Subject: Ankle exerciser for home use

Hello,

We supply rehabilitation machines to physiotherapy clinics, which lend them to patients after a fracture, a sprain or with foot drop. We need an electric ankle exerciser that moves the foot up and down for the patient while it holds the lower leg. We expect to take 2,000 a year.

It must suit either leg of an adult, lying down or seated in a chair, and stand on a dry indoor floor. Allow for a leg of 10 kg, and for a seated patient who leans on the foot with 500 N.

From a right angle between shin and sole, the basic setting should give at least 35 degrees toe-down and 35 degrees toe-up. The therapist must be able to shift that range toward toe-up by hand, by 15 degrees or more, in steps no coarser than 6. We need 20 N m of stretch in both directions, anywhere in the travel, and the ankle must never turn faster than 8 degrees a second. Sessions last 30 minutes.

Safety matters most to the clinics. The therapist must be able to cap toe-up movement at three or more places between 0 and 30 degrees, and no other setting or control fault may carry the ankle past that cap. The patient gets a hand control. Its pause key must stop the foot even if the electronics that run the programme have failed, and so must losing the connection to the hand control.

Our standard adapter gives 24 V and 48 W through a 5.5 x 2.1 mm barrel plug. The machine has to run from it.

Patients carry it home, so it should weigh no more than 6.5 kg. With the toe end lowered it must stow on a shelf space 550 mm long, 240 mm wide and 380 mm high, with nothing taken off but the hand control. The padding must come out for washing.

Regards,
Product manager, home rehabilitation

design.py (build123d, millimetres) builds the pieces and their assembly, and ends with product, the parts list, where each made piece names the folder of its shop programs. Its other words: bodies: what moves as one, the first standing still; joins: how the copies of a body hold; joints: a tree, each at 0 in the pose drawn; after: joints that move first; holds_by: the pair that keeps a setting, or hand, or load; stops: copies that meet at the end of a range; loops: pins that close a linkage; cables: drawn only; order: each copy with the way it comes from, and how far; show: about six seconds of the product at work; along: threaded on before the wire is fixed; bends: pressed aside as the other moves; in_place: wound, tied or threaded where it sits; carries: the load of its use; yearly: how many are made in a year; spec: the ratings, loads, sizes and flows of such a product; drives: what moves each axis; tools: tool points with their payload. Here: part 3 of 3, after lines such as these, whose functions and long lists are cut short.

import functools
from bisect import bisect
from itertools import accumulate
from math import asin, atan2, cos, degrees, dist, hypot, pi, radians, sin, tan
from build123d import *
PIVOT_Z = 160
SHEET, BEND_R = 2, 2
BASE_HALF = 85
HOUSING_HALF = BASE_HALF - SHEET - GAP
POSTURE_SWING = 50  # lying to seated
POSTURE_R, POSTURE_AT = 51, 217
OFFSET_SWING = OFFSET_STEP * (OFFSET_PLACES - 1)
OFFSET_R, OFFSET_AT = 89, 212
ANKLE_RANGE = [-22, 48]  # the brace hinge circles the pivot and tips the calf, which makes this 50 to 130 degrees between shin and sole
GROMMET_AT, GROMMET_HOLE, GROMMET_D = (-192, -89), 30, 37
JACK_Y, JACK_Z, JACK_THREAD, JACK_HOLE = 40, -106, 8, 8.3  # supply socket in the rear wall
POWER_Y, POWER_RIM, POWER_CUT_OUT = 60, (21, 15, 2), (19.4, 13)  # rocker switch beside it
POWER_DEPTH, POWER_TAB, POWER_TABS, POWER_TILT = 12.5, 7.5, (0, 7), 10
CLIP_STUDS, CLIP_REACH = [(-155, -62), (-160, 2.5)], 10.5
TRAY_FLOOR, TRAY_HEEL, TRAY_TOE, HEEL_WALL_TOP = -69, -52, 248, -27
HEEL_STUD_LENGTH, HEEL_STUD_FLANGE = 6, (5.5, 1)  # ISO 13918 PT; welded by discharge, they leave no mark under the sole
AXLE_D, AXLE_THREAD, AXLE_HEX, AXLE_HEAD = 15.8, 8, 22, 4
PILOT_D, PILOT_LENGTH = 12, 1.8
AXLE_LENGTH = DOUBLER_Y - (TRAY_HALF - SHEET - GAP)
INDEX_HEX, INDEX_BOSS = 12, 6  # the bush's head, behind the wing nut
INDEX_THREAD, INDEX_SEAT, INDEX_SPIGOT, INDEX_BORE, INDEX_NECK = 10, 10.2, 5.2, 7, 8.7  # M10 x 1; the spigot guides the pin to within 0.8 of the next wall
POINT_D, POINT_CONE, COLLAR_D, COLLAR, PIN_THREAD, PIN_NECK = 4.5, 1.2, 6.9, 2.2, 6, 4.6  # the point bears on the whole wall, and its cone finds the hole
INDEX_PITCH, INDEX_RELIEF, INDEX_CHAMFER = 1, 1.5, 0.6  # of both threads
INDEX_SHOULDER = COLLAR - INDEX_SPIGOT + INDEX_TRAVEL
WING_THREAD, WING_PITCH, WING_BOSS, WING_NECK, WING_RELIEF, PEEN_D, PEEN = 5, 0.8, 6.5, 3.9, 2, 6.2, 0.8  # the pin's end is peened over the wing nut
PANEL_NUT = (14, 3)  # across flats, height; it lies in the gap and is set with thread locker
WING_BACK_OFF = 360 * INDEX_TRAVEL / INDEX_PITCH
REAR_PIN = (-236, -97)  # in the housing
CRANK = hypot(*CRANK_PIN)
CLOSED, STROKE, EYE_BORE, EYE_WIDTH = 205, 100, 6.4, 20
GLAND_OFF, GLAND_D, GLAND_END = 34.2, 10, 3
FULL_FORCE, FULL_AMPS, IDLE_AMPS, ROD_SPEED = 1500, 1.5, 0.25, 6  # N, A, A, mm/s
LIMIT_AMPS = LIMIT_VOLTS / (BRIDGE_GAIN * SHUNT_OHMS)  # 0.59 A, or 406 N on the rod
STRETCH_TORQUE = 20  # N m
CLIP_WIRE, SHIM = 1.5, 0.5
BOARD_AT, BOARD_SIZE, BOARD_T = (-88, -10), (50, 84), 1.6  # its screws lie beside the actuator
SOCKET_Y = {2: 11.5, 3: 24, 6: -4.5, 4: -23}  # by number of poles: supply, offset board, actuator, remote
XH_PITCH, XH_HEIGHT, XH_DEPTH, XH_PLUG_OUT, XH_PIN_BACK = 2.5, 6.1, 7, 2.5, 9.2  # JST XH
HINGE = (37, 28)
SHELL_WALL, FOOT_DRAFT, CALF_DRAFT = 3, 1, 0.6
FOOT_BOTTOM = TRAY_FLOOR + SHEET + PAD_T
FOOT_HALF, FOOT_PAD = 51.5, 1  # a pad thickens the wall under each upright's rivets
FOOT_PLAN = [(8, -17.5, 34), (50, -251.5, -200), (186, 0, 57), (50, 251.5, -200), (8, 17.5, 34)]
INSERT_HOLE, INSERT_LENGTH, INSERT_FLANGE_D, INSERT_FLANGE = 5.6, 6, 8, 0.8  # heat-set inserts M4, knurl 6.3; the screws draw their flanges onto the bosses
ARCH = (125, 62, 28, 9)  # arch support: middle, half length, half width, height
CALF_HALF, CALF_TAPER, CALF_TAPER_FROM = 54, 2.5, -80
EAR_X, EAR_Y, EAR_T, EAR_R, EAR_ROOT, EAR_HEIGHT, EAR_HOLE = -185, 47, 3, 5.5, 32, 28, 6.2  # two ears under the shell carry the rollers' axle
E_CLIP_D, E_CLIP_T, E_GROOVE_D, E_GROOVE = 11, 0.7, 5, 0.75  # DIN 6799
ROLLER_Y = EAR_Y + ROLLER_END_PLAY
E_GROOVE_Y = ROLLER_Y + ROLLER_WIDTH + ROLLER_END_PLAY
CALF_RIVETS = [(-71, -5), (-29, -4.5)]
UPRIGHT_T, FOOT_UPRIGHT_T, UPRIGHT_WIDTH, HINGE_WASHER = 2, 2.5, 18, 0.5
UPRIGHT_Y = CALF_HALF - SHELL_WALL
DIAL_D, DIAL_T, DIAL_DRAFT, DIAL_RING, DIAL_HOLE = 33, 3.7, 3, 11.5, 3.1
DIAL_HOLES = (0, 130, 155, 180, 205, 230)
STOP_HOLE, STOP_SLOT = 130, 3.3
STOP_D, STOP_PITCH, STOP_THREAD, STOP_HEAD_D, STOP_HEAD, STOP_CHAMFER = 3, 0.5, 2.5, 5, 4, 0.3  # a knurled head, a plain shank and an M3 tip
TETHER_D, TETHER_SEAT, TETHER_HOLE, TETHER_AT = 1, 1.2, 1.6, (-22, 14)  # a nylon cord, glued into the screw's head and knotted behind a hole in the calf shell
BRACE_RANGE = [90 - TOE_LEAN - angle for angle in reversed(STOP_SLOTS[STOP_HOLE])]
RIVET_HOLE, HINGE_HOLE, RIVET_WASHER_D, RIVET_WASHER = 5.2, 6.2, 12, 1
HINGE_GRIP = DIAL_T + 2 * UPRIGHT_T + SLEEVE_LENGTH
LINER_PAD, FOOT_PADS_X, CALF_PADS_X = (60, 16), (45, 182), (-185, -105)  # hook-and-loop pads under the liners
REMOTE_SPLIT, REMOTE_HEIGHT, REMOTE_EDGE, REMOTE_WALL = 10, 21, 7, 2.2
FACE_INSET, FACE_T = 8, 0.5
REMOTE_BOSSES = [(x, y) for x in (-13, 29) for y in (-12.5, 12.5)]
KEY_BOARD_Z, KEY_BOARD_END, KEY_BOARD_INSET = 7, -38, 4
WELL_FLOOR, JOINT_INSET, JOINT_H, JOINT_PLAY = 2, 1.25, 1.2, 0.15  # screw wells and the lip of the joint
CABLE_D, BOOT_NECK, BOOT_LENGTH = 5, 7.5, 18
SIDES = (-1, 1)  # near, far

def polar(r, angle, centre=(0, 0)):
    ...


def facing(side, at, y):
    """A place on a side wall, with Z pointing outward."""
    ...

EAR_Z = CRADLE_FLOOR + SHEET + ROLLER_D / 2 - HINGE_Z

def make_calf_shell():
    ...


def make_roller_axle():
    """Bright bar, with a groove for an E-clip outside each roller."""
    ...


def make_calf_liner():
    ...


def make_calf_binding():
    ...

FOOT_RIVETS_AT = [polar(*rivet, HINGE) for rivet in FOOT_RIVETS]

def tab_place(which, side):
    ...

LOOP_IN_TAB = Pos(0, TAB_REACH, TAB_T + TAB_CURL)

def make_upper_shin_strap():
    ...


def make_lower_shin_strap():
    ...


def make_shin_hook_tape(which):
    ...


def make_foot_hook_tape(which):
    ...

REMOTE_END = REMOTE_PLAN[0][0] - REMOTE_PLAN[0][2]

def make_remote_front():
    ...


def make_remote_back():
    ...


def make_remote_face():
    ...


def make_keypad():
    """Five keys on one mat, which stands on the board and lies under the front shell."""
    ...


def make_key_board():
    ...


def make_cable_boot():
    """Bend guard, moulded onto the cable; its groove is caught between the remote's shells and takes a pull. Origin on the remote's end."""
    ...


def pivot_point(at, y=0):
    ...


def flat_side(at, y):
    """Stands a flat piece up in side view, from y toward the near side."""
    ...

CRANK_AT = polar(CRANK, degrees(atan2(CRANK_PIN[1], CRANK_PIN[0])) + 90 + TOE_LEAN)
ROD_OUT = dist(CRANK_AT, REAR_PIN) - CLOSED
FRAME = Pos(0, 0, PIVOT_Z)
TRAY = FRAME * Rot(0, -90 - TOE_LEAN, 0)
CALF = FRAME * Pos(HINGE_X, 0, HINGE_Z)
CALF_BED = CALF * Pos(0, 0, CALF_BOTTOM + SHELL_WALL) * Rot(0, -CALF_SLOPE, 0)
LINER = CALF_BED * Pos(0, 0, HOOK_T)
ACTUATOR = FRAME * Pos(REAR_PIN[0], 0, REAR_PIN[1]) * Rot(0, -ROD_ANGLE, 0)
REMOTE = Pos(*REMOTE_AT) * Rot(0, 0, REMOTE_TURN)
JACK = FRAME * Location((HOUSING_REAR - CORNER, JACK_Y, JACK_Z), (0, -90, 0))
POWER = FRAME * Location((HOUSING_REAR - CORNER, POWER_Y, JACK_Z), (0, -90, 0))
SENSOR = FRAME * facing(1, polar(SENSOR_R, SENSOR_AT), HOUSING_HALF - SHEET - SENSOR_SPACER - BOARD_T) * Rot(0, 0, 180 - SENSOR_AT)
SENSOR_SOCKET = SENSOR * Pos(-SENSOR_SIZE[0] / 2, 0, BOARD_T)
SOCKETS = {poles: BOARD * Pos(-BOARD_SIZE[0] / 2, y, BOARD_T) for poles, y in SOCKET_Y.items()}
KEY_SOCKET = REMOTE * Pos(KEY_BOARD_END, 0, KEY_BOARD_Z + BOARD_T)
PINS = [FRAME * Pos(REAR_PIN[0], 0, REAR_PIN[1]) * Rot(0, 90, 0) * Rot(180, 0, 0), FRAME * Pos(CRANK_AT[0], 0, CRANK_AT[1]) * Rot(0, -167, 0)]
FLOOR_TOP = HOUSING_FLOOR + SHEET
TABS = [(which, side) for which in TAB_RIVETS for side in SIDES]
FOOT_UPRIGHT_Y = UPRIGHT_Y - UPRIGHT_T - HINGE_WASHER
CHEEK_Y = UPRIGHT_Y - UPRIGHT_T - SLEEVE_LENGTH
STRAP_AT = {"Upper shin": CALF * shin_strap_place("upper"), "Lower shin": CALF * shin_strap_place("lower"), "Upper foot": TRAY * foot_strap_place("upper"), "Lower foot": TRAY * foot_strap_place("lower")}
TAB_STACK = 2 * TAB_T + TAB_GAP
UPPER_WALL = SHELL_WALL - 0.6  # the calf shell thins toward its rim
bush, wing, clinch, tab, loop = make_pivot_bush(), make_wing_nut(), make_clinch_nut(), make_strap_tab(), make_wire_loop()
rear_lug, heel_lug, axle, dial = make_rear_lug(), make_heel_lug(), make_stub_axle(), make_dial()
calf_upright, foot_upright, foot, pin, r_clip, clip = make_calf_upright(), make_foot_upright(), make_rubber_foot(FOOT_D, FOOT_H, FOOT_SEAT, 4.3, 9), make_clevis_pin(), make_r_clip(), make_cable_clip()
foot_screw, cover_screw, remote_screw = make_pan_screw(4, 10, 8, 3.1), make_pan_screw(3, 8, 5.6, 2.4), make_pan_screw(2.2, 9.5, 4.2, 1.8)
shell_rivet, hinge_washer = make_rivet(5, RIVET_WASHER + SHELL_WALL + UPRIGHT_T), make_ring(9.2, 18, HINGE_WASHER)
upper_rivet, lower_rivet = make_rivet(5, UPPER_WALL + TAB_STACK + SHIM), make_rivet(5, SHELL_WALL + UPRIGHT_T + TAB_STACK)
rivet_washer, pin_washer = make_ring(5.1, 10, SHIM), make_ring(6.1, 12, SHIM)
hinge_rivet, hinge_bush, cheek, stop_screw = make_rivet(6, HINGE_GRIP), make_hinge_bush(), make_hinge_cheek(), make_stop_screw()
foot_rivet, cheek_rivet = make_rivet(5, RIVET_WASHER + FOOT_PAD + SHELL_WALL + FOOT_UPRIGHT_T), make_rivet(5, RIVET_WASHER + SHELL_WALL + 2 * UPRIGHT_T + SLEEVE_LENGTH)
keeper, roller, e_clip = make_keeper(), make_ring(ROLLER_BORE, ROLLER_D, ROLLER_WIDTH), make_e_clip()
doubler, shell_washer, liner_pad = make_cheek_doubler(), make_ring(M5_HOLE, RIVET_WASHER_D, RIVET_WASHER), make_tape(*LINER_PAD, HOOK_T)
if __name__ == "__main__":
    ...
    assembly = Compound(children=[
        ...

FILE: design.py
        STRAP_AT["Upper foot"] * make_foot_hook_tape("upper"),  # Upper foot hook tape-1
        STRAP_AT["Lower foot"] * make_foot_hook_tape("lower"),  # Lower foot hook tape-1
        *[TRAY * flat_side(HINGE, s * (FOOT_UPRIGHT_Y - FOOT_UPRIGHT_T / 2) + FOOT_UPRIGHT_T / 2) * foot_upright for s in SIDES],  # Foot upright
        *[TRAY * facing(s, at, FOOT_HALF + FOOT_PAD) * shell_washer for s in SIDES for at in FOOT_RIVETS_AT],  # Shell washer
        *[TRAY * facing(s, at, FOOT_HALF + FOOT_PAD + RIVET_WASHER) * foot_rivet for s in SIDES for at in FOOT_RIVETS_AT],  # Foot rivet
        CALF * make_calf_shell(),  # Calf shell-1
        CALF * facing(1, (EAR_X, EAR_Z), 0) * make_roller_axle(),  # Roller axle-1
        *[CALF * facing(s, (EAR_X, EAR_Z), ROLLER_Y) * roller for s in SIDES],  # Roller
        *[CALF * facing(s, (EAR_X, EAR_Z), E_GROOVE_Y + (E_GROOVE - E_CLIP_T) / 2) * e_clip for s in SIDES],  # E-clip
        *[CALF * flat_side((0, 0), s * (UPRIGHT_Y - UPRIGHT_T / 2) + UPRIGHT_T / 2) * calf_upright for s in SIDES],  # Calf upright
        *[CALF * facing(s, at, CALF_HALF) * shell_washer for s in SIDES for at in CALF_RIVETS],  # Shell washer
        *[CALF * facing(s, CALF_RIVETS[0], CALF_HALF + RIVET_WASHER) * shell_rivet for s in SIDES],  # Shell rivet
        *[CALF * facing(s, CALF_RIVETS[1], CALF_HALF + RIVET_WASHER) * cheek_rivet for s in SIDES],  # Cheek rivet
        *[CALF * flat_side((0, 0), s * (CHEEK_Y - UPRIGHT_T / 2) + UPRIGHT_T / 2) * cheek for s in SIDES],  # Hinge cheek
        *[CALF * facing(s, at, CHEEK_Y) * hinge_bush for at in ((0, 0), CALF_RIVETS[1]) for s in SIDES],  # Hinge bush
        *[CALF * facing(s, (0, 0), FOOT_UPRIGHT_Y) * hinge_washer for s in SIDES],  # Hinge washer
        *[CALF * facing(s, (0, 0), UPRIGHT_Y) * dial for s in SIDES],  # Dial
        *[CALF * facing(s, (0, 0), UPRIGHT_Y + DIAL_T) * hinge_rivet for s in SIDES],  # Hinge rivet
        *[CALF * facing(s, polar(DIAL_RING, STOP_HOLE), UPRIGHT_Y + DIAL_T) * stop_screw for s in SIDES],  # Stop screw
        *[CALF * tab_place(*where) * tab for where in TABS],  # Strap tab
        *[CALF * tab_place(*where) * LOOP_IN_TAB * loop for where in TABS],  # Wire loop
        *[CALF * tab_place("upper", s) * Pos(0, 0, TAB_STACK) * upper_rivet for s in SIDES],  # Upper tab rivet
        *[CALF * tab_place("upper", s) * Pos(0, 0, -UPPER_WALL - SHIM) * Rot(CALF_DRAFT, 0, 0) * rivet_washer for s in SIDES],  # Rivet washer
        *[CALF * tab_place("lower", s) * Pos(0, 0, TAB_STACK) * lower_rivet for s in SIDES],  # Lower tab rivet
        *[CALF_BED * Pos(x, 0) * liner_pad for x in CALF_PADS_X],  # Liner pad
        LINER * make_calf_liner(),  # Calf liner-1
        LINER * make_calf_binding(),  # Calf binding-1
        STRAP_AT["Upper shin"] * make_upper_shin_strap(),  # Upper shin strap-1
        STRAP_AT["Lower shin"] * make_lower_shin_strap(),  # Lower shin strap-1
        STRAP_AT["Upper shin"] * make_shin_hook_tape("upper"),  # Upper shin hook tape-1
        STRAP_AT["Lower shin"] * make_shin_hook_tape("lower"),  # Lower shin hook tape-1
        REMOTE * make_remote_back(),  # Remote back-1
        REMOTE * make_remote_front(),  # Remote front-1
        REMOTE * Pos(0, 0, REMOTE_HEIGHT - FACE_T) * make_remote_face(),  # Remote face-1
        REMOTE * make_keypad(),  # Keypad-1
        REMOTE * Pos(0, 0, KEY_BOARD_Z) * make_key_board(),  # Key board-1

        REMOTE * Pos(REMOTE_END, 0, REMOTE_SPLIT) * make_cable_boot(),  # Cable boot-1
        *[REMOTE * Location((x, y, KEY_BOARD_Z - WELL_FLOOR), (180, 0, 0)) * remote_screw for x, y in REMOTE_BOSSES],  # Remote screw
    ])


# ======== Product ========

def copies(name, *numbers):
    return [f"{name}-{n}" for n in numbers or (1, 2)]


def spot(place, x=0, y=0, z=0):
    return list((place * Pos(x, y, z)).position)


def way(place, x=0, y=0, z=0):
    return list((place * Pos(x, y, z)).position - place.position)


def on(body, place, point, heading):
    return [body, spot(place, *point), way(place, *heading)]


def made(name, material, finish, **more):
    return {name: {"folder": name.lower().replace(" ", "_"), "material": material, "finish": finish, **more}}


def bought(name, what, material, finish, grams, **more):
    return {name: {"bought": what, "material": material, "finish": finish, "grams": grams, **more}}


def thread(male, d, pitch, start, end):
    return [{"male": male, "d": d, "pitch": pitch, "from": [0, 0, start], "to": [0, 0, end]}]


def put(names, heading, travel=40):
    return {"put": [names] if isinstance(names, str) else names, "from": heading, "travel": travel}


def both_sides(name, first=1, inward=False, travel=30):
    return [put(f"{name}-{first + k}", [0, -side if inward else side, 0], travel) for k, side in enumerate(SIDES)]


def index_units(first):
    """On the bench a pin is screwed through its bush from inside, gets its wing nut and is peened. A thin spanner then holds the panel nut in the gap while the unit is screwed in."""
    return [step for n, side in enumerate(SIDES, first) for step in (
        {"group": f"index {n}", "steps": [{"put": [f"Index bush-{n}"]}, put(f"Index pin-{n}", [0, -side, 0], 25), put(f"Wing nut-{n}", [0, side, 0], 15)]},
        put(f"Panel nut-{n}", TOP, 90), put(f"@index {n}", [0, side, 0], 20))]


def threaded(name):
    """A strap gets its hook tape, and is then led through its loops or slots."""
    return [{"group": name, "steps": [{"put": [f"{name} strap-1"]}, put(f"{name} hook tape-1", way(STRAP_AT[name], x=1))]}, {"put": [f"@{name}"], "in_place": "threaded"}]


STEEL, WHITE, WHITE_PLASTIC, BLACK_PLASTIC, BLUE_FOAM = "mild steel S235", "#ececee paint", "#f4f3f0 plastic", "#1b1b1d plastic", "#1c3f8f foam"
ACTUATOR_NAME = f"electric linear actuator 24 V, {FULL_FORCE} N, {ROD_SPEED} mm/s, stroke {STROKE}, with potentiometer"
POWER_NAME = "snap-in power rocker switch, on-off, 6 A, rim 21 x 15, for a 2 mm panel"
Y, TOP, BELOW, AHEAD, BEHIND = [0, 1, 0], [0, 0, 1], [0, 0, -1], [1, 0, 0], [-1, 0, 0]
TOE, INSTEP, SOLE = way(TRAY, x=1), way(TRAY, z=1), way(TRAY, z=-1)
WING_JOINTS = [(f"{name} {end}", on_body, polar(r, at), y, side) for name, on_body, r, at, y in (("posture screw", "base", POSTURE_R, POSTURE_AT, BASE_HALF), ("offset screw", "housing", OFFSET_R, OFFSET_AT, HOUSING_HALF))
               for end, side in zip(("near", "far"), SIDES)]
POSTURE_FREE, OFFSET_FREE = ({name: WING_BACK_OFF for name, *_ in pair} for pair in (WING_JOINTS[:2], WING_JOINTS[2:]))
PLUG_END = (-XH_PLUG_OUT, 0, XH_HEIGHT / 2)
CLIP_Z = FLOOR_TOP + 3.7
BALL_X = FOOT_PLAN[2][0]
STOP_AT = polar(DIAL_RING, STOP_HOLE)
TETHER_RUN = [((STOP_AT[0], UPRIGHT_Y + DIAL_T + STOP_HEAD, STOP_AT[1]), (0, 1, 0)), ((4, 61.5, 5), (1, 0, -1)), ((-2, 61, -7), (-1, 0, 0)), ((-17, 60.5, 0), (0, 0, 1)),
              *(((TETHER_AT[0], y, TETHER_AT[1]), (0, -1, 0)) for y in (55, 50.5))]  # slack enough for every hole of the dial
LIMIT_FORCE = FULL_FORCE * (LIMIT_AMPS - IDLE_AMPS) / (FULL_AMPS - IDLE_AMPS)
LEG_KG = 10
ROLLERS_AT = spot(CALF, EAR_X, 0, EAR_Z)
SHIN_PAIR, FOOT_PAIR = ("Upper shin", "Lower shin"), ("Upper foot", "Lower foot")

product = {
    "name": "Electric ankle rehabilitation exerciser",
    "yearly": 2000,
    "pieces": {
        **made("Base", STEEL, WHITE), **made("Housing", STEEL, WHITE), **made("Cradle", STEEL, WHITE), **made("Tray", STEEL, WHITE),
        **made("Rear lug", STEEL, WHITE), **made("Heel lug", STEEL, WHITE), **made("Rear rib", STEEL, WHITE), **made("Heel rib", STEEL, WHITE), **made("Cheek doubler", STEEL, WHITE), **made("Keeper", STEEL, WHITE),
        **made("Index bush", "free-cutting steel 11SMnPb30", "nickel", threads=thread(True, INDEX_THREAD, INDEX_PITCH, -INDEX_SPIGOT, -INDEX_RELIEF) + thread(False, PIN_THREAD, INDEX_PITCH, INDEX_SHOULDER, INDEX_BOSS)),
        **made("Index pin", "cold-drawn stainless steel 304", "stainless steel", set=True, threads=thread(True, PIN_THREAD, INDEX_PITCH, COLLAR - INDEX_SPIGOT + INDEX_RELIEF, INDEX_BOSS)
               + thread(True, WING_THREAD, WING_PITCH, INDEX_BOSS + WING_RELIEF, INDEX_BOSS + WING_BOSS)),
        **made("Stop screw", "alloy steel 42CrMo4", "blackened steel", threads=thread(True, STOP_D, STOP_PITCH, -HINGE_GRIP, STOP_THREAD - HINGE_GRIP)),
        **made("Hinge cheek", "stainless steel 304", "stainless steel",
               threads=[{"male": False, "d": STOP_D, "pitch": STOP_PITCH, "from": [*polar(DIAL_RING, at), 0], "to": [*polar(DIAL_RING, at), UPRIGHT_T]} for at in DIAL_HOLES]),
        **made("Roller axle", "free-cutting steel 11SMnPb30", "zinc steel"),
        **made("Stub axle", "free-cutting steel 11SMnPb30", "zinc steel", threads=thread(False, AXLE_THREAD, 1.25, -AXLE_HEAD, AXLE_LENGTH + PILOT_LENGTH)),
        **made("Pivot bush", "acetal (POM)", WHITE_PLASTIC), **made("Hinge bush", "brass C360", "brass"),
        **made("Control board", "FR4", "green"), **made("Offset board", "FR4", "green"), **made("Board cover", "ABS V0", BLACK_PLASTIC),
        **made("Calf shell", "ABS", WHITE_PLASTIC), **made("Foot shell", "ABS", WHITE_PLASTIC), **made("Strap tab", "PP", WHITE_PLASTIC, flexible=True),
        **made("Calf upright", "stainless steel 304", "stainless steel"), **made("Foot upright", "stainless steel 304", "stainless steel"), **made("Dial", "zinc", "#97979c paint"),
        **made("Calf liner", "foam", BLUE_FOAM), **made("Foot liner", "foam", BLUE_FOAM), **made("Sole pad", "rubber", "black rubber"),
        **made("Upper shin strap", "fabric", "#141414 fabric"), **made("Lower shin strap", "fabric", "#141414 fabric"),
        **made("Upper foot strap", "fabric", "#d8d8d4 fabric"), **made("Lower foot strap", "fabric", "#d8d8d4 fabric"),
        **made("Remote front", "ABS", BLACK_PLASTIC), **made("Remote back", "ABS", BLACK_PLASTIC), **made("Remote face", "PC", "#d3bd80 plastic"),
        **made("Keypad", "silicone", "black rubber"), **made("Key board", "FR4", "green"),
        **bought("Actuator case", ACTUATOR_NAME, "aluminium and zinc", "black paint", 450),
        **bought("Actuator motor", ACTUATOR_NAME, "steel", "dark grey paint", 273),
        **bought("Actuator rod", ACTUATOR_NAME, "stainless steel", "chrome", 277),
        **bought("Calf binding", "binding tape 25 mm, padded, black, 1.05 m", "fabric", "#141414 fabric", 9),
        **bought("Foot binding", "binding tape 25 mm, padded, black, 0.63 m", "fabric", "#141414 fabric", 5),
        **bought("Upper shin hook tape", "sew-on hook tape 38 mm, black, 55 long", "fabric", "#141414 fabric", 0.6),
        **bought("Lower shin hook tape", "sew-on hook tape 38 mm, black, 85 long", "fabric", "#141414 fabric", 1),
        **bought("Upper foot hook tape", "sew-on hook tape 38 mm, grey, 124 long", "fabric", "#d8d8d4 fabric", 1.4),
        **bought("Lower foot hook tape", "sew-on hook tape 32 mm, grey, 87 long", "fabric", "#d8d8d4 fabric", 0.8),
        **bought("Liner pad", "self-adhesive hook-and-loop tape 16 mm, both halves, 60 long", "fabric", "#141414 fabric", 0.6),
        **bought("Roller", "round spacer M6 x 10, bore 6.4, outside 12, nylon", "pa6", "white plastic", 0.9),
        **bought("Wire loop", "rectangular webbing loop 40 x 6, wire 2.5, nickel plated", "steel", "nickel", 3.8),
        **bought("Shell rivet", "semi-tubular rivet 5 x 9, oval head, steel", "steel", "nickel", 1.6, set=True),
        **bought("Foot rivet", "semi-tubular rivet 5 x 10, oval head, steel", "steel", "nickel", 1.7, set=True),
        **bought("Cheek rivet", "semi-tubular rivet 5 x 14, oval head, steel", "steel", "nickel", 2.3, set=True),
        **bought("Shell washer", "washer 5.3 x 12 x 1, steel, nickel plated", "steel", "nickel", 0.7),
        **bought("Rivet washer", "shim ring 5 x 10 x 0.5, steel, DIN 988", "steel", "steel", 0.2),
        **bought("Upper tab rivet", "semi-tubular rivet 5 x 8, oval head, steel", "steel", "nickel", 1.4, set=True),
        **bought("Lower tab rivet", "semi-tubular rivet 5 x 10, oval head, steel", "steel", "nickel", 1.7, set=True),
        **bought("Hinge rivet", "semi-tubular rivet 6 x 14, oval head, steel", "steel", "nickel", 3.4, set=True),
        **bought("Hinge washer", "plastic washer 9.2 x 18 x 0.5, nylon", "nylon", "white plastic", 0.1),
        **bought("Heel stud", "weld stud M4 x 6, ISO 13918 PT, steel 4.8, copper plated", "mild steel S235", "copper plated steel", 0.6, threads=thread(True, 4, 0.7, 2, HEEL_STUD_LENGTH)),
        **bought("Heel washer", "large or penny washer M4, 16 x 1.2, zinc steel", "steel", "zinc steel", 1.8),
        **bought("Insert", "flanged heat-set insert M4, knurl 6.3, for a 5.6 hole, brass", "brass", "brass", 0.9, threads=thread(False, 4, 0.7, -INSERT_LENGTH, INSERT_FLANGE)),
        **bought("Friction bolt", "ultra-low head socket screw M5 x 20, head 9 x 1.5", "steel", "nickel", 3.3, threads=thread(True, 5, 0.8, -20, 0)),
        **bought("Friction washer", "plastic washer M5, 5.3 x 15 x 1.2, wide, nylon", "nylon", "white plastic", 0.2),
        **bought("Friction spacer", "spacer washer 5.3 x 15 x 4, nylon, self-adhesive", "nylon", "white plastic", 0.7),
        **bought("Disc spring", "disc spring 12 x 5.2 x 0.6, free height 0.95, 505 N", "spring steel", "blackened steel", 0.4, flexible=True),
        **bought("Wing nut", "wing nut M5, German form, span 26, steel", "steel", "nickel", 5, threads=thread(False, WING_THREAD, WING_PITCH, 0, WING_BOSS)),
        **bought("Panel nut", "thin panel nut M10x1, hexagon 14, 3 thick, brass", "brass", "nickel", 2.5, threads=thread(False, INDEX_THREAD, INDEX_PITCH, 0, PANEL_NUT[1])),
        **bought("Board spacer", "round spacer M3 x 12, bore 3.2, outside 6, nylon", "pa6", "white plastic", 0.3),
        **bought("Power switch", POWER_NAME, "pa66", "black plastic", 2.8), **bought("Power rocker", POWER_NAME, "pa66", "black plastic", 0.9),
        **bought("Flange nut", "serrated flange nut M4, class 8, zinc plated", "steel", "#9fb2d6 steel", 1.5, threads=thread(False, 4, 0.7, 0, 4.6)),
        **bought("Rubber foot", "rubber foot 20 x 10, screw hole M4, 9 kg, with a moulded-in washer", "rubber", "black rubber", 3.4),
        **bought("Rear foot", "rubber foot 38 x 25, screw hole M6, 36 kg, with a moulded-in washer", "rubber", "black rubber", 28),
        **bought("Rear foot washer", "large washer M6, 6.4 x 30 x 2, zinc plated", "steel", "zinc steel", 10.6),
        **bought("Rear foot nut", "serrated flange nut M6, class 8, zinc plated, DIN 6923", "steel", "zinc steel", 3.8, threads=thread(False, 6, 1, 0, 6)),
        **bought("Clevis pin", "clevis pin ISO2341 B 6 x 32, 1.6 mm cross hole, zinc-plated", "steel", "zinc steel", 8),
        **bought("Pin washer", "shim ring 6 x 12 x 0.5, steel, DIN 988", "steel", "steel", 0.3),
        **bought("R-clip", "R-clip 1.5 mm, for a 6 mm pin, zinc-plated", "spring steel", "zinc steel", 1.2, flexible=True),
        **bought("Grommet", "rubber grommet, blind, for a 30 mm hole, 30 x 24, 2 mm panel", "rubber", "black rubber", 4.7),
        **bought("Cable clip", "nylon P-clip 5 mm, 10 wide, M4, black", "pa6", "black plastic", 0.6, flexible=True),
        **bought("Cable boot", "cable bend guard, moulded onto a 5 mm cable, for a 7.5 mm hole", "TPE", "black rubber", 1),
        **bought("Supply socket", "DC barrel socket, panel 5.5 x 2.1, M8, 30 V 5 A", "brass", "nickel", 3.5, threads=thread(True, JACK_THREAD, 1, -8, 0)),
        **{key: entry for poles in SOCKET_Y for key, entry in {
            **bought(f"Header {poles} poles", f"JST XH side-entry header, {poles} poles, 3 A", "pa6", "white plastic", poles / 5),
            **bought(f"Plug {poles} poles", f"JST XH plug, {poles} poles, 3 A", "pa6", "white plastic", poles / 10)}.items()},
        "Socket nut": {"bought": "ISO4035 M8x1"}, "Lock nut": {"bought": "ISO7040 M5"}, "Steel washer": {"bought": "ISO7089 M5"}, "Rear foot screw": {"bought": "ISO7045 M6x20"},
        # These three are bought with a locking patch on the thread
        "Pivot screw": {"bought": "ISO7380 M8x12", "finish": "nickel"}, "Guide screw": {"bought": "ISO7380 M5x10", "finish": "nickel"}, "Sole screw": {"bought": "ISO7380 M4x8", "finish": "zinc steel"},
        "Foot screw": {"bought": "ISO7045 M4x10"}, "Cover screw": {"bought": "ISO7045 M3x8"}, "Remote screw": {"bought": "TAPPING 2.2x9.5"},
        "Heel nut": {"bought": "ISO4035 M4"}, "Board screw": {"bought": "ISO7045 M3x20"}, "Board nut": {"bought": "ISO4032 M3"},  # these nuts are set with a cyanoacrylate thread locker for plastics, which spares the ABS wells
        "E-clip": {"bought": "DIN6799 5"}, "Magnet": {"bought": "MAGNET 5x5"},
        "Clinch nut": {"bought": "CLINCH M5"}, "Standoff": {"bought": "STANDOFF M3x6"}, "Clip stud": {"bought": "STUD M4x10"},
    },
    "bodies": {
        "base": ["Base-1"],
        "housing": ["Housing-1", *copies("Rear lug"), "Rear rib-1", *copies("Pivot bush"), *copies("Clinch nut"), *copies("Guide screw"), "Grommet-1", "Supply socket-1", "Socket nut-1", *copies("Standoff", 1, 2, 3, 4),
                    *copies("Index bush", 3, 4), *copies("Panel nut", 3, 4), "Power switch-1", "Offset board-1", "Header 3 poles-2", "Plug 3 poles-2", *copies("Board spacer"), *copies("Board screw"), *copies("Board nut"),
                    "Control board-1", *(f"{kind} {poles} poles-1" for kind in ("Header", "Plug") for poles in SOCKET_Y), "Board cover-1", *copies("Cover screw", 1, 2, 3, 4), *copies("Clip stud"), *copies("Cable clip"),
                    *copies("Flange nut", 5, 6), "Clevis pin-1", "Pin washer-1", "R-clip-1", "Rear foot-1", "Rear foot washer-1", "Rear foot screw-1", "Rear foot nut-1"],
        "rocker": ["Power rocker-1"],
        "cradle": ["Cradle-1", *copies("Keeper"), "Magnet-1", *copies("Pivot bush", 3, 4)],
        "tray": ["Tray-1", *copies("Heel lug"), "Heel rib-1", *copies("Pivot bush", 5, 6), "Clevis pin-2", "Pin washer-2", "R-clip-2", "Sole pad-1", "Foot shell-1", *copies("Insert"), *copies("Sole screw"), "Foot liner-1", "Foot binding-1",
                 *copies("Liner pad"), *(f"{name} {part}-1" for name in FOOT_PAIR for part in ("strap", "hook tape")), *copies("Foot upright"), *copies("Shell washer", 1, 2, 3, 4), *copies("Foot rivet", 1, 2, 3, 4),
                 *(copy for name in ("Heel stud", "Heel washer", "Heel nut") for copy in copies(name, 1, 2, 3, 4))],
        "calf": ["Calf shell-1", *copies("Calf upright"), *copies("Shell washer", 5, 6, 7, 8), *copies("Shell rivet"), *copies("Hinge bush", 1, 2, 3, 4), *copies("Hinge washer"), *copies("Dial"), *copies("Hinge rivet"),
                 *copies("Hinge cheek"), *copies("Cheek rivet"), *copies("Stop screw"), "Roller axle-1", *copies("Roller"), *copies("E-clip"),
                 *copies("Strap tab", 1, 2, 3, 4), *copies("Wire loop", 1, 2, 3, 4), *copies("Rivet washer"), *copies("Upper tab rivet"), *copies("Lower tab rivet"),
                 *copies("Liner pad", 3, 4), "Calf liner-1", "Calf binding-1", *(f"{name} {part}-1" for name in SHIN_PAIR for part in ("strap", "hook tape"))],
        "actuator": ["Actuator case-1", "Actuator motor-1"],
        "rod": ["Actuator rod-1"],
        **{name: [f"Index pin-{k}", f"Wing nut-{k}"] for k, (name, *_) in enumerate(WING_JOINTS, 1)},
    },
    "joins": [
        *([part, "Housing-1", "weld"] for part in (*copies("Rear lug"), "Rear rib-1")), *([part, "Tray-1", "weld"] for part in (*copies("Heel lug"), "Heel rib-1")),  # TIG: lugs on their outer sides, ribs along the back and at both ends
        *([part, "Base-1", "weld"] for part in copies("Cheek doubler")),  # four spot welds each, on a jig pin
        *([part, "Cradle-1", "weld"] for part in copies("Keeper")),  # TIG: the tabs from below
        *([part, "Tray-1", "weld"] for part in copies("Heel stud", 1, 2, 3, 4)),  # stud welds through a template, masked for the coat
        *([bush, f"{wall}-1", "press"] for k, wall in enumerate(("Housing", "Cradle", "Tray")) for bush in copies("Pivot bush", 2 * k + 1, 2 * k + 2)),
        *([part, "Housing-1", "press"] for part in (*copies("Clinch nut"), *copies("Standoff", 1, 2, 3, 4), *copies("Clip stud"))),  # clinched: the sheet flows into the shank's groove
        ["Grommet-1", "Housing-1", "snap"], ["Power switch-1", "Housing-1", "snap"], ["Magnet-1", "Cradle-1", "glue"],
        *([f"Index pin-{n}", f"Wing nut-{n}", "stake"] for n in (1, 2, 3, 4)),
        *([f"Header {poles} poles-1", "Control board-1", "solder"] for poles in SOCKET_Y), ["Header 4 poles-2", "Key board-1", "solder"], ["Header 3 poles-2", "Offset board-1", "solder"],
        *([f"Plug {poles} poles-{n}", f"Header {poles} poles-{n}", "press"] for poles, n in ((2, 1), (3, 1), (3, 2), (6, 1), (4, 1), (4, 2))),  # held by the plugs' own friction lock and pulled by hand
        *([f"R-clip-{n}", f"Clevis pin-{n}", "snap"] for n in (1, 2)), *([clip, "Roller axle-1", "snap"] for clip in copies("E-clip")),
        *([part, "Foot shell-1", "press"] for part in copies("Insert")),  # knurled and melted in
        ["Remote face-1", "Remote front-1", "glue"], ["Sole pad-1", "Tray-1", "glue"], ["Friction spacer-1", "Base-1", "glue"],  # self-adhesive
        *([f"Liner pad-{n}", f"{'Foot' if n < 3 else 'Calf'} {part}-1", "glue"] for n in (1, 2, 3, 4) for part in ("shell", "liner")),  # one half sticks to each; they part when the liners are washed
        *([f"{name} hook tape-1", f"{name} strap-1", "sew"] for name in STRAP_AT),
        ["Calf binding-1", "Calf liner-1", "sew"], ["Foot binding-1", "Foot liner-1", "sew"],
        *([f"Wire loop-{n}", f"Strap tab-{n}", "linked"] for n in (1, 2, 3, 4)),
        ["Upper shin strap-1", "Wire loop-2", "linked"], ["Lower shin strap-1", "Wire loop-4", "linked"],  # turned round the loop and bar-tacked to themselves
        *([f"{name} rivet-{n}", f"Hinge cheek-{n}", "stake"] for name in ("Hinge", "Cheek") for n in (1, 2)),  # set with two jig pins through dial and cheek
        *([f"Foot rivet-{n}", f"Foot upright-{(n + 1) // 2}", "stake"] for n in (1, 2, 3, 4)), *([f"Shell rivet-{n}", f"Calf upright-{n}", "stake"] for n in (1, 2)),
        *([f"{which} tab rivet-{n}", under, "stake"] for n in (1, 2) for which, under in (("Upper", f"Rivet washer-{n}"), ("Upper", "Calf shell-1"), ("Lower", f"Calf upright-{n}"))),
    ],
    "joints": [
        # Each setting is held by the index pins of both sides, and the ankle runs in either posture
        {"name": "posture", "type": "hinge", "on": "base", "moves": "housing", "at": [0, 0, PIVOT_Z], "axis": Y, "range": [0, POSTURE_SWING], "after": POSTURE_FREE, "holds_by": ["Index pin-1", "Housing-1"]},
        {"name": "offset", "type": "hinge", "on": "housing", "moves": "cradle", "at": [0, 0, PIVOT_Z], "axis": Y, "range": [0, OFFSET_SWING], "after": OFFSET_FREE, "holds_by": ["Index pin-3", "Cradle-1"]},
        {"name": "ankle", "type": "hinge", "on": "housing", "moves": "tray", "at": [0, 0, PIVOT_Z], "axis": Y, "range": ANKLE_RANGE, "after": {"posture": 0}},
        {"name": "brace hinge", "type": "hinge", "on": "tray", "moves": "calf", "at": spot(CALF), "axis": Y, "range": BRACE_RANGE},
        {"name": "actuator swing", "type": "hinge", "on": "housing", "moves": "actuator", "at": pivot_point(REAR_PIN), "axis": Y, "range": [-3.8, 1.8]},
        {"name": "stroke", "type": "slide", "on": "actuator", "moves": "rod", "at": pivot_point(REAR_PIN), "axis": way(ACTUATOR, x=1), "range": [-ROD_OUT, STROKE - ROD_OUT]},
        *({"name": name, "type": "screw", "on": on_body, "moves": name, "at": pivot_point(at, side * y), "axis": [0, side, 0], "pitch": INDEX_PITCH, "range": [0, WING_BACK_OFF]} for name, on_body, at, y, side in WING_JOINTS),
        {"name": "power", "type": "hinge", "on": "housing", "moves": "rocker", "at": spot(POWER, z=POWER_RIM[2] / 2), "axis": Y, "range": [-2 * POWER_TILT, 0], "holds_by": ["Power rocker-1", "Power switch-1"]},
    ],
    "loops": [{"between": ["rod", "tray"], "at": pivot_point(CRANK_AT), "axis": Y}, {"between": ["cradle", "calf"], "type": "slot", "at": ROLLERS_AT, "axis": Y, "along": AHEAD}],
    "stops": [{"joint": "posture", "at": 0, "between": ["Housing-1", "Base-1"]}, {"joint": "posture", "at": POSTURE_SWING, "between": ["Housing-1", "Friction bolt-1"]},
              *({"joint": "offset", "at": at, "between": ["Cradle-1", "Guide screw-1"]} for at in (0, OFFSET_SWING)),
              *({"joint": "brace hinge", "at": at, "between": ["Foot upright-1", "Stop screw-1"]} for at in BRACE_RANGE),
              *({"joint": name, "at": at, "between": [f"{part}-{n}", f"Index bush-{n}"]} for n, (name, *_) in enumerate(WING_JOINTS, 1) for at, part in ((0, "Wing nut"), (WING_BACK_OFF, "Index pin")))],
    "bends": [["Lower foot strap-1", "Calf binding-1"]],  # run empty to the end of the last offset, the calf's padding pushes the webbing aside by 4 mm
    # The peak is the H-bridge's highest current limit on the longest lever; the shortest still gives 27 N m. There is no brake: the lead screw locks itself
    "drives": [{"joint": "ankle", "by": ["Actuator case-1", "Actuator rod-1"], "rated": STRETCH_TORQUE, "peak": round(LIMIT_FORCE * CRANK / 1000), "speed": round(degrees(ROD_SPEED / CRANK), 1), "brake": True}],
    "tools": [{"on": "Foot liner-1", "at": spot(TRAY, ARCH[0], 0, FOOT_BOTTOM), "payload_kg": LEG_KG}],  # seated, the whole leg rests on the foot
    "carries": [{"on": [shell], "newtons": 10 * LEG_KG / 2} for shell in ("Calf shell-1", "Foot shell-1")],  # lying, calf and foot share it
    "spec": {"grams": 6500, "volts": 24, "watts": 48, "loads": [{"on": "Tray-1", "newtons": round(1000 * STRETCH_TORQUE / BALL_X), "way": SOLE, "at": spot(TRAY, BALL_X, 0, TRAY_FLOOR + SHEET)}]},  # from the ball of the foot
    # 24 V, 2 A: adapter > supply socket > power switch in the red wire > J1 > fuse 2 A and diode > regulator and H-bridge DRV8870.
    # Motor, 24 V, 0.59 A at most: H-bridge > current trip > stop relay K1, 2 A > J2 poles 1 and 2 > screened five-core lead. Its end switches lie in that circuit, inside the actuator.
    # Resistors set that limit; the controller can only turn it down, and does so as the lever grows, to keep the ankle's torque even.
    # The trip has its own shunt and comparator, and drops K1 at 0.65 A, or 480 N, when a shorted H-bridge bypasses the limit.
    # The motor bears 1.5 A for a tenth of the time, or 0.47 A without a break; a session stays under that, as only the ends of a sweep are loaded.
    # 5 V, 45 mA: regulator > controller and K1's coil; J2 poles 3 to 5 > the actuator's potentiometer, which needs no homing; J3 > four-core cable > remote; J4 > three-core lead > offset board.
    # The ankle's angle is worked out from the potentiometer and the offset board. With the cradle between two holes, or that lead broken, the controller does not run.
    # Stop, first channel: K1 holds itself in only while the remote's run core stands at 2.5 V. One pause switch, a break in the 5 V, run or ground core, or a short of run to either rail drops it
    # and opens the motor's lead. It stays out, also after a power cut, until one of the other keys is pressed; the controller has no part in this.
    # Stop, second channel: the other pause switch lifts the keys core to 5 V, as a break in that core does, and the controller brakes the H-bridge.
    # Before each start the controller drives run low and high and reads K1's back contact; it does not run if K1 fails to drop, or if only one channel saw a pause.
    "cables": [
        *({"d": TETHER_D, "finish": "black plastic", "through": [on("calf", CALF, (x, side * y, z), (dx, side * dy, dz)) for (x, y, z), (dx, dy, dz) in TETHER_RUN]} for side in SIDES),  # the stop screws' cords
        {"d": 1.8, "finish": "red plastic", "through": [on("housing", JACK, (0, 2, -17), (0, 0, -1)), on("housing", FRAME, (-230, 51, JACK_Z + 4), (0, 1, 0.4)),
                                                        on("housing", POWER, (POWER_TABS[1], 0, -POWER_DEPTH - POWER_TAB), (0, 0, 1))]},
        *({"d": 1.8, "finish": colour, "through": [start, on("housing", FRAME, (-185, 36 + 1.25 * side, FLOOR_TOP + 3), (1, -0.4, 0)), on("housing", SOCKETS[2], (PLUG_END[0], 1.25 * side, PLUG_END[2]), (1, 0, 0))]}
          for side, colour, start in ((-1, "black plastic", on("housing", JACK, (0, -2, -17), (0, 0, -1))), (1, "red plastic", on("housing", POWER, (POWER_TABS[0], 0, -POWER_DEPTH - POWER_TAB), (0, 0, -1))))),
        {"d": 3, "finish": "grey plastic", "through": [on("housing", SENSOR_SOCKET, PLUG_END, (-1, 0, 0)), on("housing", FRAME, (-120, 58, FLOOR_TOP + 6), (-1, -0.7, -0.2)),
                                                       on("housing", FRAME, (-137, 32, FLOOR_TOP + 6), (0, -1, 0)), on("housing", SOCKETS[3], PLUG_END, (1, 0, 0))]},
        {"d": CABLE_D, "finish": "black rubber", "through": [
            on("actuator", ACTUATOR, (GLAND_END, -GLAND_OFF, 0), (-1, 0, 0)), on("housing", FRAME, (-249, -GLAND_OFF, -112), (0, 0, -1)), on("housing", FRAME, (-233, -GLAND_OFF, CLIP_Z), (1, 0, 0)),
            on("housing", FRAME, (CLIP_STUDS[1][0], CLIP_STUDS[1][1] - CLIP_REACH, CLIP_Z), (1, 0, 0)), on("housing", SOCKETS[6], PLUG_END, (1, 0, 0))]},
        {"d": CABLE_D, "finish": "black rubber", "through": [
            on("housing", SOCKETS[4], PLUG_END, (-1, 0, 0)), on("housing", FRAME, (CLIP_STUDS[0][0], CLIP_STUDS[0][1] + CLIP_REACH, CLIP_Z), (-1, 0, 0)), on("housing", FRAME, (-179, -55, -110), (-0.6, -0.25, 0.75)),
            on("housing", FRAME, (GROMMET_AT[0], -HOUSING_HALF, GROMMET_AT[1]), (0, -1, 0)), ["base", [-203, -128, 26], [-0.3, -0.7, -0.6]], ["base", [-250, -182, 3], [-0.7, -0.6, 0]], ["base", [-340, -232, 3], [-1, 0, 0]],
            ["base", [-520, -130, 3], [-0.75, 0.65, 0]], ["base", [-715, 170, 3], [-0.3, 1, 0]], on("base", REMOTE, (REMOTE_END - 60, 0, 6), (1, 0, 0.05)), on("base", REMOTE, (REMOTE_END - BOOT_LENGTH, 0, REMOTE_SPLIT), (1, 0, 0)),
            on("base", KEY_SOCKET, (PLUG_END[0], 0, REMOTE_SPLIT - KEY_BOARD_Z - BOARD_T), (1, 0, 0))]},
    ],
    "order": [
        {"put": ["Base-1"]}, *both_sides("Cheek doubler", inward=True), put("Friction spacer-1", [0, -1, 0]),
        put(copies("Rubber foot", 1, 2, 3, 4), BELOW), put(copies("Foot screw", 1, 2, 3, 4), BELOW), put(copies("Flange nut", 1, 2, 3, 4), TOP),
        {"group": "drive", "steps": [
            {"put": ["Housing-1"]}, put(copies("Rear lug"), TOP, 60), put("Rear rib-1", TOP, 60), *both_sides("Clinch nut", inward=True), put([*copies("Standoff", 1, 2, 3, 4), *copies("Clip stud")], BELOW), *both_sides("Pivot bush", inward=True),
            {"group": "offset board", "steps": [{"put": ["Offset board-1"]}, put("Header 3 poles-2", Y), put("Plug 3 poles-2", way(SENSOR, x=-1), 12)]},
            put(copies("Board screw"), Y), put(copies("Board spacer"), [0, -1, 0]), put("@offset board", [0, -1, 0]), put(copies("Board nut"), [0, -1, 0]),
            {"group": "rear foot", "steps": [{"put": ["Rear foot-1"]}, put("Rear foot screw-1", BELOW), put("Rear foot washer-1", TOP)]}, put("@rear foot", BELOW), put("Rear foot nut-1", TOP, 60),
            put("Supply socket-1", BEHIND), put("Socket nut-1", AHEAD), put(["Power switch-1", "Power rocker-1"], BEHIND), put("Grommet-1", [0, -1, 0]),
            {"group": "board", "steps": [{"put": ["Control board-1"]}, put([f"Header {poles} poles-1" for poles in SOCKET_Y], TOP)]}, put("@board", TOP, 100),
            put("Board cover-1", TOP, 100), put(copies("Cover screw", 1, 2, 3, 4), TOP), put([f"Plug {poles} poles-1" for poles in SOCKET_Y], BEHIND, 12), put(copies("Cable clip"), TOP), put(copies("Flange nut", 5, 6), TOP),
            {"put": ["Actuator case-1", "Actuator motor-1", "Actuator rod-1"], "path": [[10, 0, 0], [0, 0, 120]]},
            *({"put": [name], "path": [[0, y, 0], [5, 0, 0], [0, 0, 80]]} for name, y in (("Clevis pin-1", 34), ("Pin washer-1", -8))), put("R-clip-1", way(PINS[0], x=-1), 20)]},
        put("@drive", TOP, 200), *index_units(1),
        {"group": "friction bolt", "steps": [{"put": ["Friction bolt-1"]}, put("Friction washer-1", Y, 25)]}, put("@friction bolt", [0, -1, 0], 25),
        *(put(name, Y, 15) for name in ("Steel washer-1", *copies("Disc spring"), "Steel washer-2", "Lock nut-1")),
        {"group": "cradle", "steps": [{"put": ["Cradle-1"]}, put(copies("Keeper"), TOP, 80), *both_sides("Pivot bush", 3, True), put("Magnet-1", Y)]}, put("@cradle", TOP, 150), *both_sides("Guide screw"), *index_units(3),
        {"group": "tray", "steps": [{"put": ["Tray-1"]}, put(copies("Heel lug"), way(TRAY, x=-1)), put("Heel rib-1", INSTEP, 60), put(copies("Heel stud", 1, 2, 3, 4), INSTEP, 80),
                                    *both_sides("Pivot bush", 5, True), put("Sole pad-1", INSTEP, 80)]}, put("@tray", TOE, 150),
        *both_sides("Stub axle", inward=True), *both_sides("Pivot screw"), put("Clevis pin-2", [0, -1, 0], 34), put("Pin washer-2", Y, 8), put("R-clip-2", way(PINS[1], x=-1), 20),
        {"group": "brace", "steps": [
            {"put": ["Foot shell-1"]}, put(copies("Insert"), INSTEP),
            *(step for n, side in enumerate(SIDES, 1) for step in (
                {"group": f"hinge {n}", "steps": [{"put": [f"Hinge cheek-{n}"]}, put(copies("Hinge bush", n, n + 2), [0, side, 0]),
                                                  *(put(f"{name}-{n}", [0, side, 0]) for name in ("Foot upright", "Hinge washer", "Calf upright", "Dial", "Hinge rivet"))]},
                put(f"@hinge {n}", INSTEP, 100), *(put(copies(name, 2 * n - 1, 2 * n), [0, side, 0]) for name in ("Shell washer", "Foot rivet")))),
            put("Calf shell-1", BEHIND, 100), *(put(copies("Shell washer", n, n + 1), [0, side, 0]) for n, side in zip((5, 7), SIDES)), *both_sides("Shell rivet"), *both_sides("Cheek rivet"), *both_sides("Stop screw"),
            put("Roller axle-1", Y, 130), *both_sides("Roller"), put(copies("E-clip"), BEHIND, 15),
            *({"group": f"tab {n}", "steps": [{"put": [f"Wire loop-{n}"]}, {"put": [f"Strap tab-{n}"], "in_place": "threaded"}]} for n in (1, 2, 3, 4)),  # each tab is sprung open and hooked through its loop
            *(put(f"Rivet washer-{n}", way(tab_place("upper", side), z=-1), 20) for n, side in enumerate(SIDES, 1)),
            *(put(name, way(tab_place(*where), z=1)) for n, where in enumerate(TABS, 1) for name in (f"@tab {n}", f"{where[0].capitalize()} tab rivet-{2 - n % 2}")),
            put(copies("Liner pad"), INSTEP), put(copies("Liner pad", 3, 4), TOP)]},
        # The brace is lowered behind its place and pushed forward: the rollers enter under the keepers, and the wells meet the studs
        {"put": ["@brace"], "path": [[-40, 0, 0], way(TRAY, x=320)]}, put(copies("Sole screw"), SOLE), *(put(copies(name, 1, 2, 3, 4), INSTEP) for name in ("Heel washer", "Heel nut")),
        # The bindings are folded over the liners' edges as they are sewn
        {"group": "foot liner", "steps": [{"put": ["Foot liner-1"]}, put("Foot binding-1", INSTEP)]}, put("@foot liner", INSTEP, 100),
        {"group": "calf liner", "steps": [{"put": ["Calf liner-1"]}, {"put": ["Calf binding-1"], "in_place": "wound"}]}, put("@calf liner", TOP, 150),
        *(step for name in SHIN_PAIR + FOOT_PAIR for step in threaded(name)),
        {"group": "remote", "steps": [
            {"put": ["Remote front-1"]}, put("Remote face-1", TOP), put("Keypad-1", BELOW),
            {"group": "key board", "steps": [{"put": ["Key board-1"]}, put("Header 4 poles-2", TOP), put("Plug 4 poles-2", way(REMOTE, x=-1), 12)]}, put("@key board", BELOW),
            put("Cable boot-1", BELOW), put("Remote back-1", BELOW), put(copies("Remote screw", 1, 2, 3, 4), BELOW)]},
        put("@remote", TOP),
    ],
    "show": [
        *({"move": {"posture": 0, "ankle": angle}, "seconds": seconds} for angle, seconds in ((ANKLE_RANGE[1], 1.4), (ANKLE_RANGE[0], 1.8), (0, 0.7))),
        {"move": {**POSTURE_FREE, **OFFSET_FREE}, "seconds": 0.5}, {"move": {"posture": POSTURE_SWING, "offset": OFFSET_SWING}, "seconds": 1.2}, {"move": dict.fromkeys({**POSTURE_FREE, **OFFSET_FREE}, 0), "seconds": 0.5},
        *({"move": {"posture": POSTURE_SWING, "ankle": angle}, "seconds": 1.1} for angle in (45, ANKLE_RANGE[0])),
    ],
}
